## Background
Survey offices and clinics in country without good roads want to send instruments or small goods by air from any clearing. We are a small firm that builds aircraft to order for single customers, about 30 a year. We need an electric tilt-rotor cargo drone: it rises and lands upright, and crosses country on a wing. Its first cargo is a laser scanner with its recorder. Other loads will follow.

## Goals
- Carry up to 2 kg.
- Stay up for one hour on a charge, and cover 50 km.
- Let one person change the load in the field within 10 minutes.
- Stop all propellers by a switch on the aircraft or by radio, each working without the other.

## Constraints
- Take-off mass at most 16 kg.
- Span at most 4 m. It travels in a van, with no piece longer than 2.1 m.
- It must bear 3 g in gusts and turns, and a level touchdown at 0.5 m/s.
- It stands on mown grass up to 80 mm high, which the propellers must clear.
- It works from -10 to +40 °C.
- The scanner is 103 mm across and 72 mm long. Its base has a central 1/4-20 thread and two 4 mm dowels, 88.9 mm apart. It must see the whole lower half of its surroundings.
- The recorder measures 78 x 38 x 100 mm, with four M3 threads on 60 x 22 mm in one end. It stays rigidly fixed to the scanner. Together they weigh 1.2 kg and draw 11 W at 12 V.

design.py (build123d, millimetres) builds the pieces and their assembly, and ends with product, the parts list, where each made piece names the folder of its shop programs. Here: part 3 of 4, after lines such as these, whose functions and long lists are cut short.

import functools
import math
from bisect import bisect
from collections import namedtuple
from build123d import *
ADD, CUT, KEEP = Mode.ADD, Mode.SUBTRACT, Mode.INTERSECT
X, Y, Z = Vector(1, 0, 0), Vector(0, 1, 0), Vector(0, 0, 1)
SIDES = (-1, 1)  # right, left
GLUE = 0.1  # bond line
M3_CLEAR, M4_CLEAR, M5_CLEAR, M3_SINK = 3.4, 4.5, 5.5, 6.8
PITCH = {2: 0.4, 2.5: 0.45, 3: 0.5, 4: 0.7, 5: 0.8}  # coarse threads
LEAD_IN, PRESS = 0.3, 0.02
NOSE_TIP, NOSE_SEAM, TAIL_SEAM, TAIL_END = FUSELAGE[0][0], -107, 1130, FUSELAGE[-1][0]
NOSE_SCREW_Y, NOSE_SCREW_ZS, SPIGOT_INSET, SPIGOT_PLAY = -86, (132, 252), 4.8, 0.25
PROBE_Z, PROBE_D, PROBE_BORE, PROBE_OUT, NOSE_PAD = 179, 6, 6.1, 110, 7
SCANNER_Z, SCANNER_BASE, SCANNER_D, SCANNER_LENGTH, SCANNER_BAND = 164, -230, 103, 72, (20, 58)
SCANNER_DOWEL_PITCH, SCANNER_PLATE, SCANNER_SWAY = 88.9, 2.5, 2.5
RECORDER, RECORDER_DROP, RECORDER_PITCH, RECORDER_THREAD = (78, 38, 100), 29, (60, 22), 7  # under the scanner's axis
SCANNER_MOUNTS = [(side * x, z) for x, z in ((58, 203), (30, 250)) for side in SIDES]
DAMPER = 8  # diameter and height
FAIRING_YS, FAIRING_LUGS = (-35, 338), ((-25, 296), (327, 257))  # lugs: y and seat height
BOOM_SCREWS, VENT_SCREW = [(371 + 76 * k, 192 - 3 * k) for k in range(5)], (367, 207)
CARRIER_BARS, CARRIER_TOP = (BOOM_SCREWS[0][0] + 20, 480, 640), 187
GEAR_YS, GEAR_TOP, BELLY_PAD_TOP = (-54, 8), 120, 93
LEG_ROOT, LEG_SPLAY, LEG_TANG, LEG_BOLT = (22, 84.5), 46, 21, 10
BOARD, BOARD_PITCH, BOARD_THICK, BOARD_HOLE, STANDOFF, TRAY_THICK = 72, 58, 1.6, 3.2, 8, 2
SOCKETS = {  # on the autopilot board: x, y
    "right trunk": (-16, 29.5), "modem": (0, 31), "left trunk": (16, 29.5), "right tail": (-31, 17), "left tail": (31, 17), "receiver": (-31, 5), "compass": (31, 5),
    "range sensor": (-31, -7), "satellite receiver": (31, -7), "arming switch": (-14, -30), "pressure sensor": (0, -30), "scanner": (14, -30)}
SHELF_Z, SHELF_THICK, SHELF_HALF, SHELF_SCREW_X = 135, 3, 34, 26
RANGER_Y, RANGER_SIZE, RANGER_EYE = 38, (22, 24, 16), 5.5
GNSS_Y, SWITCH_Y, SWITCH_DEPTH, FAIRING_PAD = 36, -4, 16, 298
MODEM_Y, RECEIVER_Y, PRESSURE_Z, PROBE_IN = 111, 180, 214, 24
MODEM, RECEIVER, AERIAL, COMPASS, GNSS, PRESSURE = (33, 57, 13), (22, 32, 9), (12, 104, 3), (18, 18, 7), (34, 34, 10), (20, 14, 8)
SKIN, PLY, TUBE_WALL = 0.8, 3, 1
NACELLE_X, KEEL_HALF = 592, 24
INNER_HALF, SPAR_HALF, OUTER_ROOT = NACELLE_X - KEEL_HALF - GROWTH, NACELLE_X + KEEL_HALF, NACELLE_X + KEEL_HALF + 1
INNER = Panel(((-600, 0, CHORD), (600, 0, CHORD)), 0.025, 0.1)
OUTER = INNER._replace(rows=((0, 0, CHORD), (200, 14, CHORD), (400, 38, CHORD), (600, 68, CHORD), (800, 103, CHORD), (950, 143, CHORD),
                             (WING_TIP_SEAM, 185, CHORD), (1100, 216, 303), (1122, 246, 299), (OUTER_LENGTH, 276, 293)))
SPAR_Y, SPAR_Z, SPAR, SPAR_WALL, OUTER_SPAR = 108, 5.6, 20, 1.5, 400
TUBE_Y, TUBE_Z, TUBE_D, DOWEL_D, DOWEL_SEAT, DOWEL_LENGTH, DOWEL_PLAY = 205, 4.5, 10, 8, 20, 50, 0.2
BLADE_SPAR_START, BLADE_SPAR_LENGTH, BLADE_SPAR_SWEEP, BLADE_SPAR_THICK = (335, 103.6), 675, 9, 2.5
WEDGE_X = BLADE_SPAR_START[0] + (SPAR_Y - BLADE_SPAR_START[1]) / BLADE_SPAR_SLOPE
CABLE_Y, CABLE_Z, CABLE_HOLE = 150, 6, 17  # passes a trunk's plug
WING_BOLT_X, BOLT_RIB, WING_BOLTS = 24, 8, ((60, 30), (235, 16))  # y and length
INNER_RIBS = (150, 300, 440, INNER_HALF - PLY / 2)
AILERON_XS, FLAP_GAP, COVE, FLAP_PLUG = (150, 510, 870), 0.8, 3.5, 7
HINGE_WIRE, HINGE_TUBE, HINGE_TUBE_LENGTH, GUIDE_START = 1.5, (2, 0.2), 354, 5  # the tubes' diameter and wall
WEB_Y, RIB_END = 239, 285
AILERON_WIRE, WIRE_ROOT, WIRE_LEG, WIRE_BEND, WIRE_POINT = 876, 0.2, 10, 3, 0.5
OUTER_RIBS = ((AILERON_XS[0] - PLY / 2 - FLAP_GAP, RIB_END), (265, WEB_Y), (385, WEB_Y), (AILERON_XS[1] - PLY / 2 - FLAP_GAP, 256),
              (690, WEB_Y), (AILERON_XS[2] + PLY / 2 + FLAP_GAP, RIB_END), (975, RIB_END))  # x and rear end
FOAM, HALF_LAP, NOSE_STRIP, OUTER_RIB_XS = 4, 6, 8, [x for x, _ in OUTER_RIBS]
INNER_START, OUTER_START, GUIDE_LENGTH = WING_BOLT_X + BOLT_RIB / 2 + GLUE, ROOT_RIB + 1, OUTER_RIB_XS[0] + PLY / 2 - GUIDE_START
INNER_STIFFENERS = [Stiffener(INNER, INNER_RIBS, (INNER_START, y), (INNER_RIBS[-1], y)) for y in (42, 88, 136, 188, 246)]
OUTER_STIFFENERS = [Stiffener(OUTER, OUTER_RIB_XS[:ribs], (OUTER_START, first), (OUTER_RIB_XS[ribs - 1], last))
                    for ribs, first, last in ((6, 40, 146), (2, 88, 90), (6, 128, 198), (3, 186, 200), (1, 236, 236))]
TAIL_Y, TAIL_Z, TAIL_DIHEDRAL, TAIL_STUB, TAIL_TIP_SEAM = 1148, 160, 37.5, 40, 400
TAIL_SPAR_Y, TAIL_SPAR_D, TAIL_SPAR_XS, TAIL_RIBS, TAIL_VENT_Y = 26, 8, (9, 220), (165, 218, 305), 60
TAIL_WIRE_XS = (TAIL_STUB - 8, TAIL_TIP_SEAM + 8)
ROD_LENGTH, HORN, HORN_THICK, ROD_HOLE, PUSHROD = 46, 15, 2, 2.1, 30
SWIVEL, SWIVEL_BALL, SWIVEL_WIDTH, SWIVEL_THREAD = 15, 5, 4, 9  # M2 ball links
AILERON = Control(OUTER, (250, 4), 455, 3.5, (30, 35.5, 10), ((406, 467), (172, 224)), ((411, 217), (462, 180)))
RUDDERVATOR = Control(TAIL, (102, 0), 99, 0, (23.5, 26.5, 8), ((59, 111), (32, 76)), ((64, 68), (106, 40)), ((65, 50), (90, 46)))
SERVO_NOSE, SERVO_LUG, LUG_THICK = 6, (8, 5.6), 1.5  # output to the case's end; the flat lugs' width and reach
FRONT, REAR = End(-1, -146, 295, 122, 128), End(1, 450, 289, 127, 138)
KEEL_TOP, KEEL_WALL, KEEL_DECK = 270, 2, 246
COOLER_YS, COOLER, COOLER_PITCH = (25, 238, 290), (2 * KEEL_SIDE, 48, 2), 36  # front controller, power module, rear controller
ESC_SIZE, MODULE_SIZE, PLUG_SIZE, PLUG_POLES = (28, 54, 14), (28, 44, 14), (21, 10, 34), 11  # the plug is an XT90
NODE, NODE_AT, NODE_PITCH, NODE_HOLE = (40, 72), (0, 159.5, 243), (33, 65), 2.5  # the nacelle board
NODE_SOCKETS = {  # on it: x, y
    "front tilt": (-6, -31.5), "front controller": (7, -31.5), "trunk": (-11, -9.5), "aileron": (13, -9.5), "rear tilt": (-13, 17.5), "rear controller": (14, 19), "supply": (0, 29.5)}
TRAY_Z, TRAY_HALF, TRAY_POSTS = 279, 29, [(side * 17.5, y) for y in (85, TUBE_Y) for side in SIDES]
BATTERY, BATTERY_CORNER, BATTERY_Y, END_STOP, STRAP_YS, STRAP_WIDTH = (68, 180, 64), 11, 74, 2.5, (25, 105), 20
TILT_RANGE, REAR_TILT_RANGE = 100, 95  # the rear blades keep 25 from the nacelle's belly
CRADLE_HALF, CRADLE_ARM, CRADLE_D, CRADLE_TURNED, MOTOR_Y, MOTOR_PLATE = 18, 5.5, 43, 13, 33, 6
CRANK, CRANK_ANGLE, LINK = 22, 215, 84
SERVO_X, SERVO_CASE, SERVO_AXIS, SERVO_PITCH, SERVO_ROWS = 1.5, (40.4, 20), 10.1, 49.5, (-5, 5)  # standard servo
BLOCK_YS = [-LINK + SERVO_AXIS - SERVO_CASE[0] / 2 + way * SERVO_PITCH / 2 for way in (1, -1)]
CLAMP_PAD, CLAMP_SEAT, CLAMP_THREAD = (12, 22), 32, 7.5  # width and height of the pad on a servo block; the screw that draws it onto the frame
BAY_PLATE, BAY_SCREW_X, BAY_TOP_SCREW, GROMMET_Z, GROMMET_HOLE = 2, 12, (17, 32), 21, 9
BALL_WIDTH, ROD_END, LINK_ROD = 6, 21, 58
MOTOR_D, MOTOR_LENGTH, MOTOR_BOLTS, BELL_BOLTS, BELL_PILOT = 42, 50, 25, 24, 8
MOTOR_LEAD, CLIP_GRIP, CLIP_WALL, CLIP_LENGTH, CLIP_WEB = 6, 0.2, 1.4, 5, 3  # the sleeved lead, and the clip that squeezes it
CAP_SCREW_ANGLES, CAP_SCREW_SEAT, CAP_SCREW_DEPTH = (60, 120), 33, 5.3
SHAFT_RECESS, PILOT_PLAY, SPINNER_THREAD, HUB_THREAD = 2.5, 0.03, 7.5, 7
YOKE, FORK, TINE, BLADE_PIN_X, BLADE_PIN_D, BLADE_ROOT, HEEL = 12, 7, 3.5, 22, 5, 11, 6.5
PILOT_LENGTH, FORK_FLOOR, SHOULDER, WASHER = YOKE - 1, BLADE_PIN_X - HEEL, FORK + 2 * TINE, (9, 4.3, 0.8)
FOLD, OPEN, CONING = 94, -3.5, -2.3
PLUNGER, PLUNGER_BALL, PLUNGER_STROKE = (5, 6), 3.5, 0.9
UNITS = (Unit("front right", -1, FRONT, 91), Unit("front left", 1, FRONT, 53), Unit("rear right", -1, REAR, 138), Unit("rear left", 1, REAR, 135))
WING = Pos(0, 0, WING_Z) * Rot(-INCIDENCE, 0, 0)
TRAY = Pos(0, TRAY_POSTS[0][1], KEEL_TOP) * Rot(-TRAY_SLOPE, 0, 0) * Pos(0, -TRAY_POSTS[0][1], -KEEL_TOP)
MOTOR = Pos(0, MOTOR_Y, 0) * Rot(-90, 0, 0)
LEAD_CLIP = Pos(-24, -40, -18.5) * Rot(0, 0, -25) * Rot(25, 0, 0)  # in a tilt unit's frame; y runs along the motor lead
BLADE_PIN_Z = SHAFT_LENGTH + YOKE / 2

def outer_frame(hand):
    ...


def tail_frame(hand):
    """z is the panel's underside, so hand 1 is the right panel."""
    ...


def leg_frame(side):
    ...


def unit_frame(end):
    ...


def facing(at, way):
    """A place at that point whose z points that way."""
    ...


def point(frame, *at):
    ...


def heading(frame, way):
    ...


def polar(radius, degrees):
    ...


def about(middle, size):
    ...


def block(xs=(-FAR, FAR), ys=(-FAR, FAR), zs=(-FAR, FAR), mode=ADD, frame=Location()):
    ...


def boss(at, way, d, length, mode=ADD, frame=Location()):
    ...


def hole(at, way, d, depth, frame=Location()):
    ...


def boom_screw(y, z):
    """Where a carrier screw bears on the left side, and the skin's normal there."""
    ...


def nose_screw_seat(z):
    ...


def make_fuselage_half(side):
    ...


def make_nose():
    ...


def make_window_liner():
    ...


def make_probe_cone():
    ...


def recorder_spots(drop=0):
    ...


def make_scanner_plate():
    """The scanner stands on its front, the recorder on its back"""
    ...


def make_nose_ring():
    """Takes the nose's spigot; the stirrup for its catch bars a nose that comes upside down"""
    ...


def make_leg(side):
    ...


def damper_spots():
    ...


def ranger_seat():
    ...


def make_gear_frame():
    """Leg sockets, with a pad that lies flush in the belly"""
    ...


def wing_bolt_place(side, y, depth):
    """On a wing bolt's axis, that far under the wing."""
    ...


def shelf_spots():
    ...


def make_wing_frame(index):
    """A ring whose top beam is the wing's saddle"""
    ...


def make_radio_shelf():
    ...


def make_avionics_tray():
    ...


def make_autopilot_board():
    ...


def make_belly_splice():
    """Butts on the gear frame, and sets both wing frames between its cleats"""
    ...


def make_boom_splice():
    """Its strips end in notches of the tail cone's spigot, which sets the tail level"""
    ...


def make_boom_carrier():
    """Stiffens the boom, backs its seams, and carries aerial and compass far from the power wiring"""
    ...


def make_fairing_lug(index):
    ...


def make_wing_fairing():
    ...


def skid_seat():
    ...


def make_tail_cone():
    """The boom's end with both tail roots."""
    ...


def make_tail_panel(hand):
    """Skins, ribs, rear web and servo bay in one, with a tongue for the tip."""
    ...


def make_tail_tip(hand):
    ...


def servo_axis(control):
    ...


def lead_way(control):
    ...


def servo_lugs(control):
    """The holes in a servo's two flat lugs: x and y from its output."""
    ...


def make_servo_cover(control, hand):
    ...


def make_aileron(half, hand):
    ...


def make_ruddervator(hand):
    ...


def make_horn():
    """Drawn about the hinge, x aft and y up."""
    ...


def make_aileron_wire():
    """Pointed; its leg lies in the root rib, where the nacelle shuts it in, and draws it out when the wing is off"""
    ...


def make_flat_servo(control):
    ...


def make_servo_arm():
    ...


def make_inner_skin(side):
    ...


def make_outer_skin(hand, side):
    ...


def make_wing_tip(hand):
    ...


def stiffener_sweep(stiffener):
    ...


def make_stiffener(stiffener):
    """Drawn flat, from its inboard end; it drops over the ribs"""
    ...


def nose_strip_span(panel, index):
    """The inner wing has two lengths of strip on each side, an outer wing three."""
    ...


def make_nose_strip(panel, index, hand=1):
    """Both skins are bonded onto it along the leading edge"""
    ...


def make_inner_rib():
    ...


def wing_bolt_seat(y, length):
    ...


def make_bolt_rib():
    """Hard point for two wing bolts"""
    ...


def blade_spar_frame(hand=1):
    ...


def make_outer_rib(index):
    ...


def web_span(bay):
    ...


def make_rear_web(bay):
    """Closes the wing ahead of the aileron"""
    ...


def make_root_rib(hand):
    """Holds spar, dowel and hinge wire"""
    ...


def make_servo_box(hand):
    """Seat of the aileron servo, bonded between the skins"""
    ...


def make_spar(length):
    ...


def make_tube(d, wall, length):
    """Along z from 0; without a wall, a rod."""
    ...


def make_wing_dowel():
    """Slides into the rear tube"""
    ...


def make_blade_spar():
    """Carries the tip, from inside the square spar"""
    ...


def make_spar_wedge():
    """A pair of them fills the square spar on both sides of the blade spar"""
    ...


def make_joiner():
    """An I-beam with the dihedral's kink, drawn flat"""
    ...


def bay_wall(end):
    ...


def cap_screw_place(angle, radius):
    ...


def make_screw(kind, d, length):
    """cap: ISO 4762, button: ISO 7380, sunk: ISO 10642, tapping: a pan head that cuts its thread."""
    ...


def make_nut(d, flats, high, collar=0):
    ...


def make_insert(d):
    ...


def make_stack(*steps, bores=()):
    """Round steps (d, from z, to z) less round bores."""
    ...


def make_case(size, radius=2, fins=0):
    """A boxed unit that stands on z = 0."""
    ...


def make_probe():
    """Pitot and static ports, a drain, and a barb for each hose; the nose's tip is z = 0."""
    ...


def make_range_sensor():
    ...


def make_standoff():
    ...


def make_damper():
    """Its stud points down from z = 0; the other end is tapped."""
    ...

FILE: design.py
def make_scanner_body():
    """Its base is z = 0."""
    with BuildPart() as body:
        add(make_stack((SCANNER_D, 0, SCANNER_BAND[0]), (80, *SCANNER_BAND), (SCANNER_D, SCANNER_BAND[1], SCANNER_LENGTH), bores=[(6.35, 0, 8)]))
        for side in SIDES:
            boss((side * SCANNER_DOWEL_PITCH / 2, 0, 0), -Z, 4, 4)
    return body.part


def make_recorder():
    """Its tapped end is z = 0"""
    with BuildPart() as recorder:
        with BuildSketch():
            RectangleRounded(*RECORDER[:2], 4)
        extrude(amount=-RECORDER[2])
        for spot in recorder_spots():
            hole((*spot, 0), -Z, 3, RECORDER_THREAD)
    return recorder.part


def make_motor_base():
    with BuildPart() as base:
        add(make_stack((MOTOR_D - 2, 0, 5.5), (14, 5.5, 42), bores=[(6.2, 0, 42)]))
        with PolarLocations(MOTOR_BOLTS / 2, 4, 45):
            Hole(3 / 2)
        with PolarLocations(MOTOR_BOLTS / 2 + 1, 4):
            Hole(3.5)
    return base.part


def make_motor_windings():
    with BuildPart() as stator:
        add(make_stack((32, 6.5, 43), (35, 10, 40), bores=[(14, 0, 50)]))
        with PolarLocations(14.5, 12):
            Box(10, 1.4, 100, mode=CUT)
    return stator.part


def make_motor_bell():
    with BuildPart() as bell:
        add(make_stack((MOTOR_D, 6, MOTOR_LENGTH), bores=[(35.6, 6, MOTOR_LENGTH - 5.5)]))
        add(make_stack((6, 0.5, MOTOR_LENGTH), (BELL_PILOT - PILOT_PLAY, MOTOR_LENGTH, MOTOR_LENGTH + 2)))
        with PolarLocations(BELL_BOLTS / 2, 4, 45):
            Hole(3 / 2)
        with PolarLocations(14, 4):
            Hole(3.4)
    return bell.part


def make_tilt_servo():
    """The ears' underside is z = 0, the output's axis z."""
    length, width = SERVO_CASE
    middle = SERVO_AXIS - length / 2
    with BuildPart() as case:
        block(about(middle, length), about(0, width), (-26.7, 10))
        fillet(edges().filter_by(Axis.Z), 1)
        block(about(middle, 54.5), about(0, width - 1), (0, 2.5))
        for way in SIDES:
            for y in SERVO_ROWS:
                hole((middle + way * SERVO_PITCH / 2, y, 0), Z, M3_CLEAR, 2.5)
        boss((0, 0, 10), Z, 13, 1.6)
        hole((0, 0, 9.6), Z, 6.1, 2)
    return case.part


def spline_outline():
    """The standard 25-tooth servo spline."""
    with BuildSketch() as spline:
        Polygon(*[polar(2.65 if k % 2 else 2.95, 360 * k / 50) for k in range(50)], align=None)
    return spline.sketch


def make_servo_output():
    """Its z = 0 is the face of the crank that it carries."""
    with BuildPart() as output:
        extrude(spline_outline().moved(Pos(0, 0, -1.1)), -3.3)
        boss((0, 0, -4.4), -Z, 6, 2.5)
        Hole(3 / 2)
    return output.part


def make_servo_crank():
    """Its face is z = 0."""
    with BuildPart() as crank:
        with BuildSketch():
            with Locations((CRANK / 2, 0)):
                SlotCenterToCenter(CRANK, 7)
        extrude(amount=-4)
        boss((0, 0, 0), -Z, 11, 4.4)
        extrude(spline_outline().moved(Pos(0, 0, -1.1)), -4, mode=CUT)
        Hole(3.2 / 2)
        hole((CRANK, 0, 0), -Z, 3, 4)
    return crank.part


def make_rod_end():
    """The ball's bore runs along z, the shank along x."""
    with BuildPart() as body:
        Cylinder(6, 4.5)
        boss((5, 0, 0), X, 5, ROD_END - 5)
        with BuildSketch(Plane.YZ.offset(ROD_END)):
            RegularPolygon(5.5 / 2, 6, major_radius=False)
        extrude(amount=-3)
        hole((ROD_END, 0, 0), -X, 3, 10)
        Sphere(4, mode=CUT)
    return body.part


def make_link_ball(d, width, bore):
    """For a seat of that diameter."""
    with BuildPart() as ball:
        Sphere(d / 2 - 0.03)
        Box(10, 10, width, mode=KEEP)
        Hole(bore / 2)
    return ball.part


def make_blade_screw():
    """Its plain shoulder passes through both tines, and ends at z = 0."""
    with BuildPart() as screw:
        add(make_stack((4, -8, -1.5), (3, -1.5, 0), (BLADE_PIN_D - PILOT_PLAY, 0, SHOULDER), (9, SHOULDER, SHOULDER + 4)))
        with BuildSketch(Plane.XY.offset(SHOULDER + 4)):
            RegularPolygon(2.5 / 2, 6, major_radius=False)
        extrude(amount=-2, mode=CUT)
    return screw.part


def make_plunger():
    """Its face is z = 0."""
    with BuildPart() as body:
        boss((0, 0, 0), -Z, PLUNGER[0], PLUNGER[1])
        chamfer(edges().sort_by(Axis.Z)[0], LEAD_IN)
        hole((0, 0, 0), -Z, PLUNGER_BALL + 0.1, PLUNGER_BALL + 0.1)
    return body.part


def make_plunger_ball():
    with BuildPart() as ball:
        Sphere(PLUNGER_BALL / 2)
    return ball.part


# ---- Places
HERE, FLIP = [Location()], Rot(180, 0, 0)
NACELLES = [Pos(side * NACELLE_X, 0, 0) for side in SIDES]
TRAYS = [nacelle * TRAY for nacelle in NACELLES]
MOUNTS = [Pos(unit.side * NACELLE_X, 0, 0) * unit_frame(unit.end) for unit in UNITS]
MOTORS = [mount * MOTOR for mount in MOUNTS]
BELLS = [motor * Rot(0, 0, unit.angle) for motor, unit in zip(MOTORS, UNITS)]
SHAFTS = [bell * Pos(0, 0, MOTOR_LENGTH) for bell in BELLS]
FORKS = [shaft * Rot(0, 0, turn) * Pos(BLADE_PIN_X, 0, BLADE_PIN_Z) for shaft in SHAFTS for turn in (0, 180)]
CRANKS = [mount * Location(Plane((CRADLE_HALF, -LINK, 0), x_dir=(0, *polar(1, CRANK_ANGLE)), z_dir=X)) for mount in MOUNTS]
LINKS = [mount * Location(Plane((CRADLE_HALF + BALL_WIDTH / 2, *polar(CRANK, CRANK_ANGLE)), x_dir=-Y, z_dir=X)) * Pos(LINK / 2, 0, 0) for mount in MOUNTS]
LINK_ENDS = [Rot(0, 0, turn) * Pos(-LINK / 2, 0, 0) for turn in (0, 180)]
ROD_ENDS = [Rot(0, 0, turn) * Pos(-ROD_LENGTH / 2, 0, 0) for turn in (0, 180)]
PIVOTS = [facing((0, 0, 0), X * side) for side in SIDES]
BAYS = [Pos(unit.side * NACELLE_X, bay_wall(unit.end) - unit.end.way * BAY_PLATE / 2, unit.end.z) * Rot(0, 0, 90 - 90 * unit.end.way) * Rot(90, 0, 0) for unit in UNITS]
COOLERS = [Pos(0, y, KEEL_DECK) for y in COOLER_YS]
NODE_PLACE = Pos(NODE_AT)
CLAMPS = [mount * Pos(0, BLOCK_YS[0], CLAMP_SEAT) for mount in MOUNTS]
DETENTS = [fork * facing((-HEEL, 0, 0), X) for fork in FORKS[4:]]
BATTERY_PLUG = Pos(0, BATTERY_Y + (BATTERY[1] + 1) / 2 + END_STOP, TRAY_Z)
PROBE = facing((0, NOSE_TIP, PROBE_Z), -Y)
SCANNER = Pos(0, SCANNER_BASE, SCANNER_Z) * Rot(90, 0, 0)
RECORDER_SEAT = SCANNER * Pos(0, -RECORDER_DROP, -SCANNER_PLATE)
RECORDER_SCREWS = [RECORDER_SEAT * Pos(*spot, SCANNER_PLATE) for spot in recorder_spots()]
SCANNER_FEET = [facing((x, SCANNER_BASE - DAMPER, z), Y) for x, z in SCANNER_MOUNTS]
AVIONICS = Pos(0, sum(GEAR_YS) / 2, GEAR_TOP + DAMPER)
AUTOPILOT = AVIONICS * Pos(0, 0, TRAY_THICK + STANDOFF)
AVIONICS_FEET = [Pos(x, y, GEAR_TOP) for x, y in damper_spots()]
NOSE_SCREWS = [facing((side * nose_screw_seat(z), NOSE_SCREW_Y, z), X * side) for z in NOSE_SCREW_ZS for side in SIDES]
LEG_BOLTS = [leg_frame(side) * facing((side * -LEG_BOLT, GEAR_YS[0], 0), -Y) for side in SIDES]
INNER_RIB_XS = [side * x for side in SIDES for x in INNER_RIBS]
SIDE_VIEW = Location(Plane.YZ)
Surface = namedtuple("Surface", "name control hand frame range torque")
SURFACES = (Surface("right aileron", AILERON, -1, outer_frame(-1), (-15, 20), 1), Surface("left aileron", AILERON, 1, outer_frame(1), (-15, 20), 1),
            Surface("right ruddervator", RUDDERVATOR, 1, tail_frame(1), (-20, 20), 0.5), Surface("left ruddervator", RUDDERVATOR, -1, tail_frame(-1), (-20, 20), 0.5))


def copies(piece, frames=HERE, places=HERE):
    """One copy at each place of each frame."""
    return [frame * place * piece for frame in frames for place in places]


def wings(place):
    """The same place on the right and on the left outer wing."""
    return [outer_frame(hand) * place(hand) for hand in SIDES]


def rib_places(index):
    return wings(lambda hand: Pos(hand * OUTER_RIBS[index][0] - PLY / 2, 0, 0) * SIDE_VIEW)


def web_places(bay):
    return wings(lambda hand: Pos(hand * web_span(bay)[0], WEB_Y + GLUE + PLY * (hand > 0), 0) * Rot(0, 0, 90 - 90 * hand) * Rot(90, 0, 0))


def stiffener_places(stiffener):
    (x, y), sweep = stiffener.start, math.degrees(stiffener_sweep(stiffener))
    return [(WING if stiffener.panel is INNER else outer_frame(hand)) * Pos(hand * x, y, 0) * Rot(0, 0, 90 - hand * (90 - sweep)) * Rot(90, 0, 0) * Pos(0, 0, -FOAM / 2) for hand in SIDES]


def inner_strip_places():
    start, stop = nose_strip_span(INNER, 0)
    return [WING * Pos(side * sum(nose_strip_span(INNER, k)) / 2 - (start + stop) / 2, 0, 0) for side in SIDES for k in range(2)]

def hinge_tube_places(surface):
    """One in the middle of each flap."""
    spans = ((AILERON_XS[0], OUTER_RIB_XS[3] - PLY / 2 - FLAP_GAP), AILERON_XS[1:]) if surface.control is AILERON else [(TAIL_STUB, TAIL_TIP_SEAM)]
    return [along_span(surface, (sum(span) - HINGE_TUBE_LENGTH) / 2, *surface.control.hinge) for span in spans]


def along_span(surface, x, y, z):
    """A place in a control surface's panel whose z points outboard."""
    return surface.frame * facing((surface.hand * x, y, z), X * surface.hand)


def servo_place(surface, turn):
    """turn: how the servo's case or arm is turned for the other side."""
    return surface.frame * Pos(surface.hand * (surface.control.link_x - 2), *servo_axis(surface.control)) * (turn if surface.hand < 0 else Location())


def rod_pins(control):
    return [(y, z + HORN) for y, z in (servo_axis(control), control.hinge)]


def swivel_x(control):
    return control.link_x + HORN_THICK + SWIVEL_WIDTH / 2


def rod_place(surface):
    """The pushrod's middle: x along it, z outboard."""
    (y0, z0), (y1, z1) = rod_pins(surface.control)
    return surface.frame * Location(Plane((surface.hand * swivel_x(surface.control), (y0 + y1) / 2, (z0 + z1) / 2), x_dir=(0, y1 - y0, z1 - z0), z_dir=X * surface.hand))


def lug_places(surface):
    (y, z), face = servo_axis(surface.control), surface.control.link_x - 2
    return [surface.frame * Pos(surface.hand * (face + x), y + along, z + LUG_THICK / 2) for x, along in servo_lugs(surface.control)]


def carrier_screws():
    spots = [boom_screw(*spot) for spot in (*BOOM_SCREWS, VENT_SCREW)]
    return [facing((side * at.X, at.Y, at.Z), (side * normal.X, normal.Y, normal.Z)) for side in SIDES for at, normal in spots]


def lifted(height, places):
    return [place * Pos(0, 0, height) for place in places]


def bolt_circle(d):
    return [Pos(*polar(d / 2, 45 + 90 * k)) for k in range(4)]


# ---- Words of the product
def xyz(vector):
    return [round(value, 4) for value in Vector(vector)]


def one(name, index=0):
    return f"{name}-{index + 1}"


def some(name, count, index=0):
    """The copies that belong to one of several like groups."""
    return [one(name, index * count + k) for k in range(count)]


def made(material, finish, *names, **more):
    return {name: {"folder": name.lower().replace(" ", "_"), "material": material, "finish": finish, **more} for name in names}


def bought(order_name, *names, **more):
    return {name: {"bought": order_name, **more} for name in names}


def thread(male, d, start, stop, pitch=None):
    return {"male": male, "d": d, "pitch": pitch or PITCH[d], "from": xyz(start), "to": xyz(stop)}


def circle_taps(d, z0, z1):
    return [thread(False, 3, point(spot, 0, 0, z0), point(spot, 0, 0, z1)) for spot in bolt_circle(d)]


def joined(how, firsts, seconds):
    return [[first, second, how] for first in listed(firsts) for second in listed(seconds)]


def listed(names):
    return [names] if isinstance(names, str) else list(names)


def put(names, way=None, travel=30, frame=Location()):
    return {"put": listed(names)} | ({"from": xyz(heading(frame, way)), "travel": travel} if way else {})


def put_each(names, places, travel=30):
    """Each along its own z."""
    return [put(name, Z, travel, place) for name, place in zip(names, places)]


def group(name, *steps):
    return {"group": name, "steps": list(steps)}


def hinge(name, on, frame, at, axis, moves=None, **more):
    return {"name": name, "type": "hinge", "on": on, "moves": moves or name, "at": xyz(point(frame, *at)), "axis": xyz(heading(frame, axis)), **more}


def loop(first, second, frame, at):
    return {"between": [first, second], "at": xyz(point(frame, *at)), "axis": xyz(heading(frame, X))}


def cable(d, *points, finish="black rubber", moving=()):
    """moving: the bodies that carry its first points; the others lie on the airframe."""
    points = [Vector(p) for p in points]
    runs = [(b - a).normalized() for a, b in zip(points, points[1:])]
    ways = [runs[0], *((a + b).normalized() for a, b in zip(runs, runs[1:])), runs[-1]]
    bodies = [*moving, *["airframe"] * len(points)]
    return {"d": d, "finish": finish, "through": [[body, xyz(p), xyz(way)] for body, p, way in zip(bodies, points, ways)]}


def via(frame, *spots, hand=1):
    return [point(frame, hand * x, y, z) for x, y, z in spots]


def socket(name):
    """The last two points of a lead that is plugged into the autopilot from above."""
    return via(AUTOPILOT, (*SOCKETS[name], 16), (*SOCKETS[name], BOARD_THICK))


def node_socket(name, top):
    """The same on a nacelle board."""
    return [(NODE_SOCKETS[name][0], NODE_AT[1] + NODE_SOCKETS[name][1], z) for z in (top, NODE_AT[2] + BOARD_THICK)]


HANDS, POLES = ("Right", "Left"), ((-1, "red rubber"), (1, "black rubber"))


def unit_blades(k):
    return some("Front blade" if UNITS[k].end is FRONT else "Rear blade", 2, k % 2)


def unit_detents(k):
    """Body and ball for each blade of a rear unit."""
    return list(zip(some("Plunger", 2, k % 2), some("Plunger ball", 2, k % 2))) if UNITS[k].end is REAR else []


def unit_cap(k):
    return one("Front cap" if UNITS[k].end is FRONT else "Rear cap", k % 2)


def unit_bodies(k):
    name, front = UNITS[k].name, UNITS[k].end is FRONT
    balls, ball_screws = some("Rod end ball", 2, k), some("Ball screw", 2, k)
    return {
        f"{name} tilt": [one("Cradle", k), one("Stop pin", k), one("Motor base", k), one("Motor windings", k), unit_cap(k), balls[0], ball_screws[0], *some("Motor screw", 4, k),
                         *(copy for piece in ("Pivot pin", "Pivot spacer", "Bearing inner ring", "Cap screw") for copy in some(piece, 2, k))],
        f"{name} rotor": [one("Motor bell", k), one("Propeller shaft", k), one("Yoke", k), *some("Shaft screw", 4, k),
                          *(copy for piece in ("Yoke screw", "Blade screw", "Blade washer", "Blade nut") for copy in some(piece, 2, k)),
                          *([*unit_blades(k), one("Spinner", k), one("Spinner screw", k)] if front else some("Plunger", 2, k % 2))],
        f"{name} crank": [one("Servo crank", k), one("Tilt servo output", k), one("Crank screw", k), balls[1], ball_screws[1]],
        f"{name} link": [one("Link rod", k), *some("Rod end", 2, k), *some("Link nut", 2, k)],
        **({} if front else {f"{name} blade {n + 1}": [blade] for n, blade in enumerate(unit_blades(k))}),
        **{f"{name} detent {n + 1}": [ball] for n, (_, ball) in enumerate(unit_detents(k))}}


def tilt_range(end):
    return TILT_RANGE if end is FRONT else REAR_TILT_RANGE


def stop_cheek(k):
    return one("Stop cheek" if UNITS[k].end is FRONT else "Rear stop cheek", k % 2)


def unit_joints(k):
    (name, _, end, _), mount = UNITS[k], MOUNTS[k]
    return [hinge(f"{name} tilt", "airframe", mount, (0, 0, 0), X, range=[0, tilt_range(end)]),
            hinge(f"{name} rotor", f"{name} tilt", BELLS[k], (0, 0, MOTOR_LENGTH / 2), Z),
            hinge(f"{name} crank", "airframe", CRANKS[k], (0, 0, -4), Z),
            hinge(f"{name} link", f"{name} crank", LINKS[k], (LINK / 2, 0, 0), Z),
            *(joint for n, (_, ball) in enumerate(unit_detents(k)) for joint in (
                hinge(f"{name} blade {n + 1}", f"{name} rotor", FORKS[2 * k + n], (0, 0, 0), Y, range=[0, FOLD - OPEN], holds_by=[ball, unit_blades(k)[n]]),
                hinge(f"{name} detent {n + 1}", f"{name} rotor", FORKS[2 * k + n], (-HEEL, 0, 0), -X, type="slide", range=[0, PLUNGER_STROKE])))]


def unit_steps(k):
    """A tilt unit on the bench."""
    name, mount = UNITS[k].name, MOUNTS[k]
    cheeks, sunk, pins, spacers = (stop_cheek(k), one("Link cheek", k)), some("Cheek screw", 4, k), some("Pivot pin", 2, k), some("Pivot spacer", 2, k)
    rings = list(zip(some("Bearing outer ring", 2, k), some("Bearing inner ring", 2, k)))
    ends, balls, nuts = some("Rod end", 2, k), some("Rod end ball", 2, k), some("Link nut", 2, k)
    step = functools.partial(put, frame=mount)
    return [
        group(f"{name} cradle", put(one("Cradle", k)), step(one("Stop pin", k), -X, 20),
              step([one(piece, k) for piece in ("Motor base", "Motor windings", "Motor bell")], Y), step(some("Motor screw", 4, k), -Y, 70),
              step(one("Propeller shaft", k), Y), step(some("Shaft screw", 4, k), Y, 60)),
        group(f"{name} link", put(one("Link rod", k)), *(move for n, way in enumerate((Y, -Y)) for move in (step(nuts[n], way, 20), step([ends[n], balls[n]], way, 20)))),
        group(f"{name} cheek", put(cheeks[1]), step(rings[1], -X, 10)),
        group(f"{name} unit", put(cheeks[0]), step(rings[0], X, 10), step(some("Servo block", 2, k), X), step(sunk[:2], -X),
              step([one("Tilt servo", k), one("Tilt servo output", k)], X, 60), step(some("Servo screw", 4, k), X, 40), step(one("Servo crank", k), X), step(one("Crank screw", k), X),
              step(pins[0], -X), step(spacers[0], X), step(f"@{name} cradle", X, 60), step(f"@{name} link", X), step(some("Ball screw", 2, k), X),
              step(spacers[1], X), step(f"@{name} cheek", X), step(sunk[2:], X), step(pins[1], X))]


def unit_fitting(k):
    """The unit slides out of the battery bay into its frames; cap and propeller follow from outside."""
    name, mount, forks = UNITS[k].name, MOUNTS[k], FORKS[2 * k:2 * k + 2]
    step = functools.partial(put, frame=mount)
    return [
        {"put": [f"@{name} unit"], "path": [xyz(heading(mount, -Y) * 280), [0, 0, 120]]},
        step(one("Bay plate", k), -Y), *([step(one("Grommet", k % 2), -Y)] if UNITS[k].end is REAR else []), step(one("Clamp screw", k), Z, 40),
        step(some("Unit screw", 2, k) + some("Bay screw", 2, k), -Y),
        step(unit_cap(k), Y, 170), *put_each(some("Cap screw", 2, k), [mount * cap_screw_place(angle, 0) for angle in CAP_SCREW_ANGLES]),
        *([group(f"{name} yoke", put(one("Yoke", k)), *(put(detent, X, 20, fork) for detent, fork in zip(unit_detents(k), forks)))] if unit_detents(k) else []),
        step(f"@{name} yoke" if unit_detents(k) else one("Yoke", k), Y), step(some("Yoke screw", 2, k), Y),
        *(put(blade, X, 30, fork) for blade, fork in zip(unit_blades(k), forks)),
        *(put(screw, Y, 30, fork) for screw, fork in zip(some("Blade screw", 2, k), forks)),
        *(put(copy, -Y, 12, fork) for piece in ("Blade washer", "Blade nut") for copy, fork in zip(some(piece, 2, k), forks)),
        *([step(one("Spinner", k), Y), step(one("Spinner screw", k), Y)] if UNITS[k].end is FRONT else [])]


def unit_cables(k):
    """Motor lead, controller's feeds and signal lead, and servo lead."""
    (name, _, end, _), mount, nacelle = UNITS[k], MOUNTS[k], NACELLES[k % 2]
    top, controller, module = KEEL_DECK + COOLER[2] + ESC_SIZE[2], COOLER_YS[1 + end.way], COOLER_YS[1]
    deck, outer, inner = top - ESC_SIZE[2] / 2, controller + end.way * ESC_SIZE[1] / 2, controller - end.way * ESC_SIZE[1] / 2
    lead = via(mount, (0, MOTOR_Y, -10), (1, 21, -8), (-4, -16, -3), LEAD_CLIP.position, (-25, -51, -22), (-10, -86, -21))
    servo = via(mount, (-23, BLOCK_YS[1] + 4.5, -6))
    if end is FRONT:
        lead += via(nacelle, (6, -40, 267), (4, -20, 258), (3, outer, deck))
        feeds = [[(pole * x, y, z) for x, y, z in ((10, module - 20, top), (10.5, module - 32, 269), (10.5, 172, 272), (6.5, 140, 272), (6.5, 96, 271), (6.5, 70, 257), (6.5, inner, deck))]
                 for pole in SIDES]
        signal = [(11, inner, deck), (11, 68, 258), (11, 94, 271), (11, 120, 271), *node_socket("front controller", 258)]
        servo += via(nacelle, (22, -25, 280), (19, -17, 272), (13, -7, 268), (4, 10, 267), (-10, 60, 268), (-11, 96, 271), (-11, 120, 271), *node_socket("front tilt", 260))
    else:
        grommet = end.z + GROMMET_Z
        lead += via(nacelle, (1, 344, grommet), *((0, bay_wall(end) - 3 - b, grommet - 19 + a) for a, b in (polar(19, 15 * k) for k in range(7))), (0, bay_wall(end) - 22, top))
        feeds = [[(pole * 10, y, z) for y, z in ((module + 6, top), (module + 16, top + 4), (inner + 8, top + 4), (inner + 18, top))] for pole in SIDES]
        signal = [(13, inner + 6, top), (18, inner - 8, 265), (17, 222, 266), (12, 212, 264), (11, 196, 264), *node_socket("rear controller", 256)]
        servo += via(nacelle, (23, 323, 295), (20, 313, 286), (12, 302, 274), (-10, 286, 269), (-17, 250, 265), (-16, 222, 265), (-11, 212, 263), (-11, 194, 265), *node_socket("rear tilt", 258))
    return [cable(MOTOR_LEAD, *lead, moving=[f"{name} tilt"] * 2), *(cable(4.2, *via(nacelle, *feed), finish=finish) for feed, (_, finish) in zip(feeds, POLES)),
            cable(2, *via(nacelle, *signal)), cable(2.5, *servo)]


def surface_flaps(k):
    return [one(f"{HANDS[k]} {half} aileron") for half in ("inboard", "outboard")] if k < 2 else [one(f"{HANDS[k % 2]} ruddervator")]


def surface_servo(k):
    return [one(("Wing" if k < 2 else "Tail") + piece, k % 2) for piece in (" servo", " servo arm")]


def surface_tubes(k):
    return some("Hinge tube", 2, k) if k < 2 else [one("Hinge tube", 2 + k)]


def surface_bodies(k):
    name = SURFACES[k].name
    arm, horn = ([one(piece, 2 * k + n) for piece in ("Swivel ball", "Swivel screw", "Swivel nut")] for n in range(2))
    return {name: [*surface_flaps(k), *surface_tubes(k), one("Horn", k), *horn], f"{name} arm": [surface_servo(k)[1], *arm], f"{name} rod": [one("Pushrod", k), *some("Swivel", 2, k)]}


def surface_joints(k):
    name, control, hand, frame, travel, _ = SURFACES[k]
    x = hand * (control.link_x + HORN_THICK / 2)
    return [hinge(name, "airframe", frame, (x, *control.hinge), X, range=list(travel)),
            hinge(f"{name} arm", "airframe", frame, (x - hand * 4, *servo_axis(control)), X),
            hinge(f"{name} rod", f"{name} arm", frame, (hand * swivel_x(control), *rod_pins(control)[0]), X)]


def surface_group(k):
    surface, flaps, tubes = SURFACES[k], surface_flaps(k), surface_tubes(k)
    step, out = functools.partial(put, frame=surface.frame), X * surface.hand
    return group(surface.name, put(flaps[0]), *(step(flap, out) for flap in flaps[1:]), *(step(tube, way, 370) for tube, way in zip(tubes, (-out, out))), step(one("Horn", k), Z))


def surface_linkage(k):
    surface = SURFACES[k]
    step, out = functools.partial(put, frame=surface.frame), X * surface.hand
    ends = [put([one("Swivel", 2 * k + n), one("Swivel ball", 2 * k + n)], X * way, 15, rod_place(surface)) for n, way in enumerate(SIDES)]
    return [step(surface_servo(k), Z), step(some("Lug screw", 2, k), Z), step(one(f"{HANDS[k % 2]} {'wing' if k < 2 else 'tail'} servo cover"), Z), step(some("Cover screw", 2, k), Z),
            group(f"{surface.name} rod", put(one("Pushrod", k)), *ends), step(f"@{surface.name} rod", Z, 15), step(some("Swivel screw", 2, k), out, 15), step(some("Swivel nut", 2, k), -out, 10)]


def stiffeners(where, n):
    return [one(f"{where} stiffener {letter}", n) for letter in "ABCDE"]


def nose_strips(n):
    return [one(f"{HANDS[n]} nose strip {letter}") for letter in "ABC"]


def outer_wing_steps(n):
    hand, side = SIDES[n], HANDS[n]
    step, out, swept = functools.partial(put, frame=outer_frame(hand)), X * hand, heading(blade_spar_frame(hand), X)
    blade = group(f"{side.lower()} blade spar", put(one("Blade spar", n)), *(step(wedge, way) for wedge, way in zip(some("Spar wedge", 2, n), (Y, -Y))))
    return [surface_group(n), blade, group(
        f"{side.lower()} wing", put(one("Outer spar", n)), step(one(f"{side} root rib"), -out), step(one("Joiner", n), -out, 170), put(one("Wing dowel", n), -out, 30, WING),
        *(step(one(f"Outer rib {letter}", n), out, 270) for letter in "ABC"), step("@" + blade["group"], out, 80),
        *(step(one(f"Outer rib {letter}", n), swept, 520) for letter in "DEFG"), step([one("Inboard web", n), one("Outboard web", n)], Y, 60),
        step(one("Guide tube", n), -out, 160), step(some("Hinge bush", 2, n), -out, 10), step(stiffeners("Outer", n), Z, 40), step(one(f"{side} lower wing skin"), -Z),
        *(step(strip, Z) for strip in nose_strips(n)), step([one(f"{side} servo box"), one(f"{side} wing tip")], Z, 40), step(one(f"{side} upper wing skin"), Z, 40),
        step(f"@{SURFACES[n].name}", Y, 70), step(one("Aileron hinge wire", n), -out, 900), *surface_linkage(n))]


def outer_wing_joins(n):
    side = HANDS[n]
    skins, ribs = [one(f"{side} {which} wing skin") for which in ("upper", "lower")], [one(f"Outer rib {letter}", n) for letter in "ABCDEFG"]
    root, webs = one(f"{side} root rib"), [one("Inboard web", n), one("Outboard web", n)]
    return [*joined("glue", skins, [root, *ribs, *webs, *stiffeners("Outer", n), *nose_strips(n), one(f"{side} servo box"), one(f"{side} wing tip")]), [*skins, "glue"],
            *joined("glue", one("Outer spar", n), [root, one("Joiner", n), one("Blade spar", n)]),
            *joined("glue", some("Spar wedge", 2, n), [one("Outer spar", n), one("Blade spar", n)]), [root, one("Wing dowel", n), "glue"],
            *joined("glue", one("Guide tube", n), [root, ribs[0]]), *([bush, rib, "glue"] for bush, rib in zip(some("Hinge bush", 2, n), ribs[3::2])), [*surface_flaps(n), "glue"]]


def tail_steps(n):
    surface, side = SURFACES[2 + n], HANDS[n]
    step, out = functools.partial(put, frame=surface.frame), X * surface.hand
    return [group(f"{side.lower()} tail", put(one(f"{side} tail panel")), step(one("Tail spar", n), -out, 200)), surface_group(2 + n),
            step(f"@{side.lower()} tail", out, 50), step(one("Tail hinge wire", n), out, 30), step(f"@{surface.name}", out, 400), step(one(f"{side} tail tip"), out),
            *surface_linkage(2 + n)]


def tail_joins(n):
    panel, tip = one(f"{HANDS[n]} tail panel"), one(f"{HANDS[n]} tail tip")
    return [*joined("glue", panel, [tip, "Tail cone-1"]), [one("Tail hinge wire", n), "Tail cone-1", "glue"], *joined("glue", one("Tail spar", n), [panel, "Tail cone-1"])]


def nacelle_steps(n):
    return [*unit_steps(n), *unit_steps(2 + n), group(
        f"{HANDS[n].lower()} nacelle", put(one("Keel", n)), put(some("Tray insert", 4, n), Z, 30, TRAY), put(some("Hatch insert", 2, n), Z), put(one("Spar insert", n), Z, 40, WING),
        put(some("Bay insert", 2, n), Y), put(some("Bay insert", 2, 2 + n), -Y), put(some("Longeron", 2, n), -Z, 50), put(some("Cooling plate", 3, n), Z, 60),
        put([one("Motor controller", n), one("Motor controller", 2 + n), one("Power module", n), one("Nacelle board", n)], Z, 60),
        put(some("Cooling plate screw", 6, n) + some("Node screw", 4, n), Z, 60),
        put(one("Front nacelle shell", n), -Y, 220), put(one("Rear nacelle shell", n), Y, 300), *unit_fitting(n), *unit_fitting(2 + n))]


def nacelle_fitting(n):
    out, side = X * SIDES[n], HANDS[n].lower()
    return [put(f"@{side} nacelle", out, 80), put(f"@{side} wing", out, 170), put(one("Spar bolt", n), Z, 100, WING),
            put(one("Battery tray", n), Z, 100, TRAY), put(some("Tray screw", 4, n), Z, 100, TRAY), put(one("Battery plug", n), Z, 100, TRAY), put(one("Battery", n), Z, 110, TRAY),
            {"put": some("Battery strap", 2, n), "in_place": "tied"}, put(one("Nacelle hatch", n), Z, 80), put(some("Hatch screw", 2, n), Z)]


def nacelle_joins(n):
    shells, keel, plates = [one(f"{end} nacelle shell", n) for end in ("Front", "Rear")], one("Keel", n), some("Cooling plate", 3, n)
    return [*joined("glue", shells, keel), [*shells, "glue"], *joined("glue", some("Longeron", 2, n), [keel, *shells, *plates]),
            *joined("press", keel, [one("Spar insert", n), *some("Tray insert", 4, n), *some("Hatch insert", 2, n), *some("Bay insert", 2, n), *some("Bay insert", 2, 2 + n)]),
            *joined("tie", some("Battery strap", 2, n), one("Battery", n)), [one("Battery plug", n), one("Battery tray", n), "glue"]]


def battery_cables(n):
    """Plus and minus, from the pack to its plug and from there to the power module; and the module's outputs to the nacelle board."""
    plug, middle, leads = TRAYS[n] * BATTERY_PLUG, PLUG_SIZE[1] / 2, []
    module, top = COOLER_YS[1], KEEL_DECK + COOLER[2] + MODULE_SIZE[2]
    for pole, finish in POLES:
        x = pole * PLUG_POLES / 2
        leads += [cable(5, *via(plug, (x, -36, BATTERY[2]), *((x, middle - 16 + y, BATTERY[2] - 10 + z) for z, y in (polar(16, 15 * k) for k in range(7))), (x, middle, PLUG_SIZE[2])), finish=finish),
                  cable(5, *via(plug, *((x, middle + 15 - y, -z) for y, z in (polar(15, 15 * k) for k in range(5)))), *via(NACELLES[n], (x, module - 40, top + 3), (x, module, top + 4), (x, module + 18, top)), finish=finish)]
    return [*leads, cable(5, *via(NACELLES[n], (0, module - 20, top), (0, module - 30, 265), (0, 198, 264), *node_socket("supply", 256)))]


def node_lead(name, way):
    """From its socket on the nacelle board to the longeron on that side; from a socket on that same side it swings round in a loop."""
    x = NODE_SOCKETS[name][0]
    swing = ((-6, 1, 265), (-14, 3, 264), (-17, 7, 257), (-12, 11, 252), (1, 10, 253))  # toward that side, along the nacelle, height
    turn = [(x + way * out, CABLE_Y - way * aside, z) for out, aside, z in swing] if x * way > 0 else [(way * 2, CABLE_Y, 265), (way * 16, CABLE_Y, 259)]
    return [*node_socket(name, 258)[::-1], *turn]


def side_cables(n):
    """Trunk, aileron and ruddervator leads of one side."""
    hand, side, tail = SIDES[n], HANDS[n].lower(), SURFACES[2 + n]
    trunk, aileron = (via(NACELLES[n], *node_lead(name, way)) for name, way in (("trunk", -hand), ("aileron", hand)))
    trunk += [*via(WING, *((x, CABLE_Y, CABLE_Z) for x in (INNER_HALF, 440, 300, 60)), (22, CABLE_Y, CABLE_Z), (5, CABLE_Y, -11), hand=hand),
             *via(Location(), (6, 140, 215), (14, 90, 194), (16, 40, 190), (16, 14, 175), hand=hand), *socket(f"{side} trunk")]
    aileron += via(outer_frame(hand), (0, CABLE_Y, CABLE_Z), (20, CABLE_Y, CABLE_Z), *((x, y, 6) for x, y in zip(OUTER_RIB_XS, (165, 172, 181))),
                   *((x, *lead_way(AILERON)) for x in (AILERON.cover[0][0] - 6, AILERON.link_x - 2 - AILERON.servo[1])), hand=hand)
    ruddervator = [*via(tail.frame, *((x, *lead_way(RUDDERVATOR)) for x in (RUDDERVATOR.link_x - 2 - RUDDERVATOR.servo[1], TAIL_STUB, 24)), hand=tail.hand),
                   *via(Location(), (6, 1184, 155), (5, 1168, 148), (5, 1100, 154), (8, 640, 168), (12, 330, 166), (22, 235, 165), (31, 60, 165), (31, 8, 165), hand=hand),
                   *socket(f"{side} tail")]
    return [cable(5, *trunk), cable(2.5, *aileron), cable(2.5, *ruddervator)]


def fuselage_cables():
    """Leads to the fairing and to the nose lie in loops, so that either comes off far enough to unplug them."""
    shelf, plate, recorder = SHELF_Z + SHELF_THICK + 6, SCANNER_BASE + SCANNER_PLATE, SCANNER_Z - RECORDER_DROP + RECORDER[1] / 2
    return [
        cable(3, (0, MODEM_Y - MODEM[1] / 2, shelf), (0, 66, shelf + 2), (0, 32, 167), (0, 14, 167), *socket("modem")),
        cable(3, (-6, RECEIVER_Y - RECEIVER[1] / 2, shelf), (-14, 150, shelf + 6), (-23, 110, 156), (-24, 10, 171), (-30, -12, 166), *socket("receiver")),
        cable(3, (0, sum(CARRIER_BARS[:2]) / 2 - AERIAL[1] / 2, CARRIER_TOP + 1.5), (0, 360, 187), (0, 235, 168), (8, 160, shelf + 6), (8, MODEM_Y + MODEM[1] / 2, shelf)),
        cable(3, (0, CARRIER_BARS[2] - COMPASS[1] / 2, CARRIER_TOP + 3.5), (0, 600, 190), (0, 500, 178), (4, 330, 174), (14, 235, 174), (24, 60, 174), (30, -10, 168), *socket("compass")),
        cable(3, (-6, RANGER_Y, ranger_seat() + RANGER_SIZE[2]), (-12, 34, 120), (-44, 16, 140), (-54, -6, 162), (-43, -26, 177), *socket("range sensor")),
        cable(3, (0, GNSS_Y - GNSS[1] / 2, FAIRING_PAD - 5), (8, 8, 286), (16, -10, 268), (22, -26, 250), (32, -66, 246), (38, -90, 222), (36, -72, 200), (32, -38, 186), *socket("satellite receiver")),
        cable(3, (0, SWITCH_Y, FAIRING_PAD + 3 - SWITCH_DEPTH), (0, SWITCH_Y - 2, 274), (-4, -22, 252), (-16, -70, 250), (-26, -100, 226), (-24, -86, 200), (-16, -60, 184), *socket("arming switch")),
        cable(3, (-5, plate + PRESSURE[2], PRESSURE_Z), (-5, -205, PRESSURE_Z - 4), (-8, -178, 180), (-8, -150, 200), (-8, -140, 255), (-5, -108, 262), (0, -84, 205), (0, -59, 178), *socket("pressure sensor")),
        cable(5, *((24, SCANNER_BASE + y, recorder + z) for z, y in (polar(SCANNER_Z + 28 - recorder, 15 * k) for k in range(7)))),
        cable(4, (20, -165, recorder), (20, -165, 180), (22, -160, 240), (22, -128, 262), (20, -98, 235), (16, -66, 188), *socket("scanner")),
        *(cable(3, (side * 1.8, NOSE_TIP + PROBE_IN, PROBE_Z), (side * 2, -410, PROBE_Z + 2), (side * 2, -330, 226), (side * 2, -250, 238), (side * 2, -226, 239),
                *((side * 2 + k * 0.8, y - 212, PRESSURE_Z + 13 + z) for k in range(7) for y, z in [polar(13, 90 - 30 * k)]), (side * 2 + 5, plate + PRESSURE[2], PRESSURE_Z), finish="clear")
          for side in SIDES)]


def flight(seconds, turns, tilt=0, spread=False, yaw=0, roll=0):
    move = {surface.name: roll * way for surface, way in zip(SURFACES, (1, -1, 1, -1))}
    for unit in UNITS:
        move |= {f"{unit.name} tilt": tilt + yaw * unit.side * (tilt_range(unit.end) - 90), f"{unit.name} rotor": 360 * turns[unit.end is REAR]}
        move |= {f"{unit.name} blade {n}": (FOLD - CONING) * spread for n in (1, 2) if unit.end is REAR}
    return {"move": move, "seconds": seconds, "steady": True}


if __name__ == "__main__":
    insert, cap_screw, button_screw, tapping_screw = make_insert(3), *(functools.cache(functools.partial(make_screw, kind)) for kind in ("cap", "button", "tapping"))
    assembly = Compound(children=[
        Location() * make_fuselage_half(1),  # Left fuselage half-1
        Location() * make_fuselage_half(-1),  # Right fuselage half-1
        Location() * make_nose_ring(),  # Nose ring-1
        Location() * make_gear_frame(),  # Gear frame-1
        Location() * make_wing_frame(0),  # Front wing frame-1
        Location() * make_wing_frame(1),  # Rear wing frame-1
        Location() * make_fairing_lug(0),  # Front fairing lug-1
        Location() * make_fairing_lug(1),  # Rear fairing lug-1
        Location() * make_boom_carrier(),  # Boom carrier-1
        Location() * make_belly_splice(),  # Belly splice-1
        Location() * make_boom_splice(),  # Boom splice-1
        *copies(tapping_screw(2.2, 6.5), carrier_screws()),  # Carrier screw
        Location() * make_wing_fairing(),  # Wing fairing-1
        *copies(insert, [Pos(0, y, top) for y, top in FAIRING_LUGS]),  # Fairing insert
        *copies(cap_screw(3, 8), [Pos(0, y, top + 3) for y, top in FAIRING_LUGS]),  # Fairing screw
        leg_frame(-1) * make_leg(-1),  # Right leg-1
        leg_frame(1) * make_leg(1),  # Left leg-1
        *copies(cap_screw(4, 65), LEG_BOLTS),  # Leg bolt
        *copies(make_insert(4), lifted(GEAR_YS[0] - GEAR_YS[1], LEG_BOLTS), [FLIP]),  # Leg insert
        Pos(0, *skid_seat()) * make_stack((10, -3, 0)),  # Tail skid-1

        *copies(insert, AVIONICS_FEET),  # Avionics insert
        *copies(make_damper(), AVIONICS_FEET),  # Avionics damper
        AVIONICS * make_avionics_tray(),  # Avionics tray-1
        *copies(make_standoff(), lifted(DAMPER + TRAY_THICK, AVIONICS_FEET)),  # Standoff
        AUTOPILOT * make_autopilot_board(),  # Autopilot board-1
        *copies(cap_screw(3, 6), lifted(DAMPER + TRAY_THICK + STANDOFF + BOARD_THICK, AVIONICS_FEET)),  # Board screw
        Pos(0, RANGER_Y, ranger_seat()) * make_range_sensor(),  # Range sensor-1
        Pos(0, 0, SHELF_Z) * make_radio_shelf(),  # Radio shelf-1
        *copies(tapping_screw(2.9, 9.5), [Pos(x, y, SHELF_Z + SHELF_THICK) for x, y in shelf_spots()]),  # Shelf screw
        Pos(0, MODEM_Y, SHELF_Z + SHELF_THICK) * make_case(MODEM, fins=7),  # Telemetry modem-1
        Pos(0, RECEIVER_Y, SHELF_Z + SHELF_THICK) * make_case(RECEIVER),  # Control receiver-1
        Pos(0, sum(CARRIER_BARS[:2]) / 2, CARRIER_TOP) * make_case(AERIAL, 1),  # Aerial-1
        Pos(0, CARRIER_BARS[2], CARRIER_TOP) * make_case(COMPASS),  # Compass-1
        Pos(0, GNSS_Y, FAIRING_PAD) * FLIP * make_case(GNSS),  # Satellite receiver-1
        Pos(0, SWITCH_Y, FAIRING_PAD + 3) * make_stack((8, 2 - SWITCH_DEPTH, 0), (6.5, -SWITCH_DEPTH, 0), (11, 0, 1.5), (6, 1.5, 3)),  # Arming switch-1
        Pos(0, SWITCH_Y, FAIRING_PAD) * FLIP * make_nut(8, 13, 4),  # Switch nut-1

        Location() * make_nose(),  # Nose-1
        Location() * make_window_liner(),  # Window liner-1
        *copies(insert, lifted(-2.2, NOSE_SCREWS)),  # Nose insert
        *copies(cap_screw(3, 8), NOSE_SCREWS),  # Nose screw
        PROBE * make_probe_cone(),  # Probe cone-1
        PROBE * Pos(0, 0, -NOSE_PAD) * FLIP * make_nut(10, 16, 5),  # Probe nut-1
        PROBE * make_probe(),  # Probe tube-1
        *copies(insert, SCANNER_FEET),  # Scanner insert
        *copies(make_damper(), SCANNER_FEET),  # Scanner damper
        SCANNER * Pos(0, 0, -SCANNER_PLATE) * make_scanner_plate(),  # Scanner plate-1
        *copies(cap_screw(3, 6), lifted(DAMPER + SCANNER_PLATE, SCANNER_FEET)),  # Damper screw
        SCANNER * make_scanner_body(),  # Scanner-1
        SCANNER * make_stack((SCANNER_D - 2, *SCANNER_BAND), bores=[(80, *SCANNER_BAND)]),  # Scanner window-1
        SCANNER * Pos(0, 0, -SCANNER_PLATE) * FLIP * cap_screw(6.35, 9.5),  # Scanner screw-1
        RECORDER_SEAT * make_recorder(),  # Recorder-1
        *copies(make_screw("sunk", 3, 8), RECORDER_SCREWS),  # Recorder screw
        SCANNER * Pos(0, PRESSURE_Z - SCANNER_Z, -SCANNER_PLATE) * FLIP * make_case(PRESSURE),  # Pressure sensor-1

        Location() * make_tail_cone(),  # Tail cone-1
        tail_frame(1) * make_tail_panel(1),  # Right tail panel-1
        tail_frame(-1) * make_tail_panel(-1),  # Left tail panel-1
        tail_frame(1) * make_tail_tip(1),  # Right tail tip-1
        tail_frame(-1) * make_tail_tip(-1),  # Left tail tip-1
        *copies(make_tube(TAIL_SPAR_D, TUBE_WALL, TAIL_SPAR_XS[1] - TAIL_SPAR_XS[0]), [along_span(s, TAIL_SPAR_XS[0], TAIL_SPAR_Y, 0) for s in SURFACES[2:]]),  # Tail spar
        *copies(make_tube(HINGE_WIRE, 0, TAIL_WIRE_XS[1] - TAIL_WIRE_XS[0]), [along_span(s, TAIL_WIRE_XS[0], *RUDDERVATOR.hinge) for s in SURFACES[2:]]),  # Tail hinge wire
        tail_frame(1) * make_ruddervator(1),  # Right ruddervator-1
        tail_frame(-1) * make_ruddervator(-1),  # Left ruddervator-1
        tail_frame(1) * make_servo_cover(RUDDERVATOR, 1),  # Right tail servo cover-1
        tail_frame(-1) * make_servo_cover(RUDDERVATOR, -1),  # Left tail servo cover-1
        *copies(make_flat_servo(RUDDERVATOR), [servo_place(s, Rot(0, 180, 0)) for s in SURFACES[2:]]),  # Tail servo
        *copies(make_servo_arm(), [servo_place(s, Rot(0, 0, 180)) for s in SURFACES[2:]]),  # Tail servo arm

        WING * Pos(0, SPAR_Y, SPAR_Z) * make_spar(2 * SPAR_HALF),  # Inner spar-1
        WING * facing((-SPAR_HALF, TUBE_Y, TUBE_Z), X) * make_tube(TUBE_D, TUBE_WALL, 2 * SPAR_HALF),  # Rear tube-1
        *copies(make_inner_rib(), [WING * Pos(x - PLY / 2, 0, 0) * SIDE_VIEW for x in INNER_RIB_XS]),  # Inner rib
        *copies(make_bolt_rib(), [WING * Pos(side * WING_BOLT_X, 0, 0) for side in SIDES]),  # Bolt rib
        *copies(make_stiffener(INNER_STIFFENERS[0]), stiffener_places(INNER_STIFFENERS[0])),  # Inner stiffener A
        *copies(make_stiffener(INNER_STIFFENERS[1]), stiffener_places(INNER_STIFFENERS[1])),  # Inner stiffener B
        *copies(make_stiffener(INNER_STIFFENERS[2]), stiffener_places(INNER_STIFFENERS[2])),  # Inner stiffener C
        *copies(make_stiffener(INNER_STIFFENERS[3]), stiffener_places(INNER_STIFFENERS[3])),  # Inner stiffener D
        *copies(make_stiffener(INNER_STIFFENERS[4]), stiffener_places(INNER_STIFFENERS[4])),  # Inner stiffener E
        *copies(make_nose_strip(INNER, 0), inner_strip_places()),  # Inner nose strip
        WING * make_inner_skin(1),  # Upper inner skin-1
        WING * make_inner_skin(-1),  # Lower inner skin-1
        *copies(make_insert(5), [wing_bolt_place(side, y, 0.7) for y, _ in WING_BOLTS for side in SIDES]),  # Wing insert
        *copies(cap_screw(5, WING_BOLTS[0][1]), [WING * Pos(side * WING_BOLT_X, WING_BOLTS[0][0], wing_bolt_seat(*WING_BOLTS[0])) for side in SIDES]),  # Front wing bolt

        *copies(cap_screw(5, WING_BOLTS[1][1]), [WING * Pos(side * WING_BOLT_X, WING_BOLTS[1][0], wing_bolt_seat(*WING_BOLTS[1])) for side in SIDES]),  # Rear wing bolt

        *copies(make_spar(OUTER_SPAR), wings(lambda hand: Pos(hand * (OUTER_SPAR / 2 + GLUE), SPAR_Y, SPAR_Z))),  # Outer spar
        *copies(make_joiner(), [WING * Pos(hand * OUTER_ROOT, SPAR_Y, SPAR_Z) * Rot(0, 0, 90 - 90 * hand) * Rot(90, 0, 0) for hand in SIDES]),  # Joiner
        *copies(make_blade_spar(), wings(blade_spar_frame), [Rot(90, 0, 0) * Pos(0, 0, -BLADE_SPAR_THICK / 2)]),  # Blade spar
        *copies(make_spar_wedge(), wings(lambda hand: Pos(hand * WEDGE_X, SPAR_Y, SPAR_Z) * Rot(0, 90 - 90 * hand, 0)), [Location(), Rot(0, 0, 180)]),  # Spar wedge
        outer_frame(-1) * make_root_rib(-1),  # Right root rib-1
        outer_frame(1) * make_root_rib(1),  # Left root rib-1
        *copies(make_wing_dowel(), [WING * facing((hand * (OUTER_ROOT + DOWEL_SEAT), TUBE_Y, TUBE_Z), X * -hand) for hand in SIDES]),  # Wing dowel
        *copies(make_outer_rib(0), rib_places(0)),  # Outer rib A
        *copies(make_outer_rib(1), rib_places(1)),  # Outer rib B
        *copies(make_outer_rib(2), rib_places(2)),  # Outer rib C
        *copies(make_outer_rib(3), rib_places(3)),  # Outer rib D
        *copies(make_outer_rib(4), rib_places(4)),  # Outer rib E
        *copies(make_outer_rib(5), rib_places(5)),  # Outer rib F
        *copies(make_outer_rib(6), rib_places(6)),  # Outer rib G
        *copies(make_rear_web(0), web_places(0)),  # Inboard web
        *copies(make_rear_web(1), web_places(1)),  # Outboard web
        *copies(make_stiffener(OUTER_STIFFENERS[0]), stiffener_places(OUTER_STIFFENERS[0])),  # Outer stiffener A
        *copies(make_stiffener(OUTER_STIFFENERS[1]), stiffener_places(OUTER_STIFFENERS[1])),  # Outer stiffener B
        *copies(make_stiffener(OUTER_STIFFENERS[2]), stiffener_places(OUTER_STIFFENERS[2])),  # Outer stiffener C
        *copies(make_stiffener(OUTER_STIFFENERS[3]), stiffener_places(OUTER_STIFFENERS[3])),  # Outer stiffener D
        *copies(make_stiffener(OUTER_STIFFENERS[4]), stiffener_places(OUTER_STIFFENERS[4])),  # Outer stiffener E
        outer_frame(-1) * make_nose_strip(OUTER, 0, -1),  # Right nose strip A-1
        outer_frame(-1) * make_nose_strip(OUTER, 1, -1),  # Right nose strip B-1
        outer_frame(-1) * make_nose_strip(OUTER, 2, -1),  # Right nose strip C-1
        outer_frame(1) * make_nose_strip(OUTER, 0, 1),  # Left nose strip A-1
        outer_frame(1) * make_nose_strip(OUTER, 1, 1),  # Left nose strip B-1
        outer_frame(1) * make_nose_strip(OUTER, 2, 1),  # Left nose strip C-1
        outer_frame(-1) * make_servo_box(-1),  # Right servo box-1
        outer_frame(1) * make_servo_box(1),  # Left servo box-1
        outer_frame(-1) * make_outer_skin(-1, 1),  # Right upper wing skin-1
        outer_frame(-1) * make_outer_skin(-1, -1),  # Right lower wing skin-1
        outer_frame(1) * make_outer_skin(1, 1),  # Left upper wing skin-1
        outer_frame(1) * make_outer_skin(1, -1),  # Left lower wing skin-1
        outer_frame(-1) * make_wing_tip(-1),  # Right wing tip-1
        outer_frame(1) * make_wing_tip(1),  # Left wing tip-1
        outer_frame(-1) * make_aileron(0, -1),  # Right inboard aileron-1
        outer_frame(-1) * make_aileron(1, -1),  # Right outboard aileron-1
        outer_frame(1) * make_aileron(0, 1),  # Left inboard aileron-1
        outer_frame(1) * make_aileron(1, 1),  # Left outboard aileron-1
        *copies(make_aileron_wire(), wings(lambda hand: Pos(hand * WIRE_ROOT, *AILERON.hinge) * Rot(0, 90 - 90 * hand, 0))),  # Aileron hinge wire
        *copies(make_tube(*HINGE_TUBE, GUIDE_LENGTH), [along_span(s, GUIDE_START, *AILERON.hinge) for s in SURFACES[:2]]),  # Guide tube
        *copies(make_tube(*HINGE_TUBE, PLY), [along_span(s, x - PLY / 2, *AILERON.hinge) for s in SURFACES[:2] for x in OUTER_RIB_XS[3::2]]),  # Hinge bush
        *copies(make_tube(*HINGE_TUBE, HINGE_TUBE_LENGTH), [place for s in SURFACES for place in hinge_tube_places(s)]),  # Hinge tube
        outer_frame(-1) * make_servo_cover(AILERON, -1),  # Right wing servo cover-1
        outer_frame(1) * make_servo_cover(AILERON, 1),  # Left wing servo cover-1
        *copies(make_flat_servo(AILERON), [servo_place(s, Rot(0, 180, 0)) for s in SURFACES[:2]]),  # Wing servo
        *copies(make_servo_arm(), [servo_place(s, Rot(0, 0, 180)) for s in SURFACES[:2]]),  # Wing servo arm
        *copies(make_horn(), [s.frame * Pos(s.hand * (s.control.link_x + HORN_THICK / 2) - HORN_THICK / 2, *s.control.hinge) * SIDE_VIEW for s in SURFACES]),  # Horn
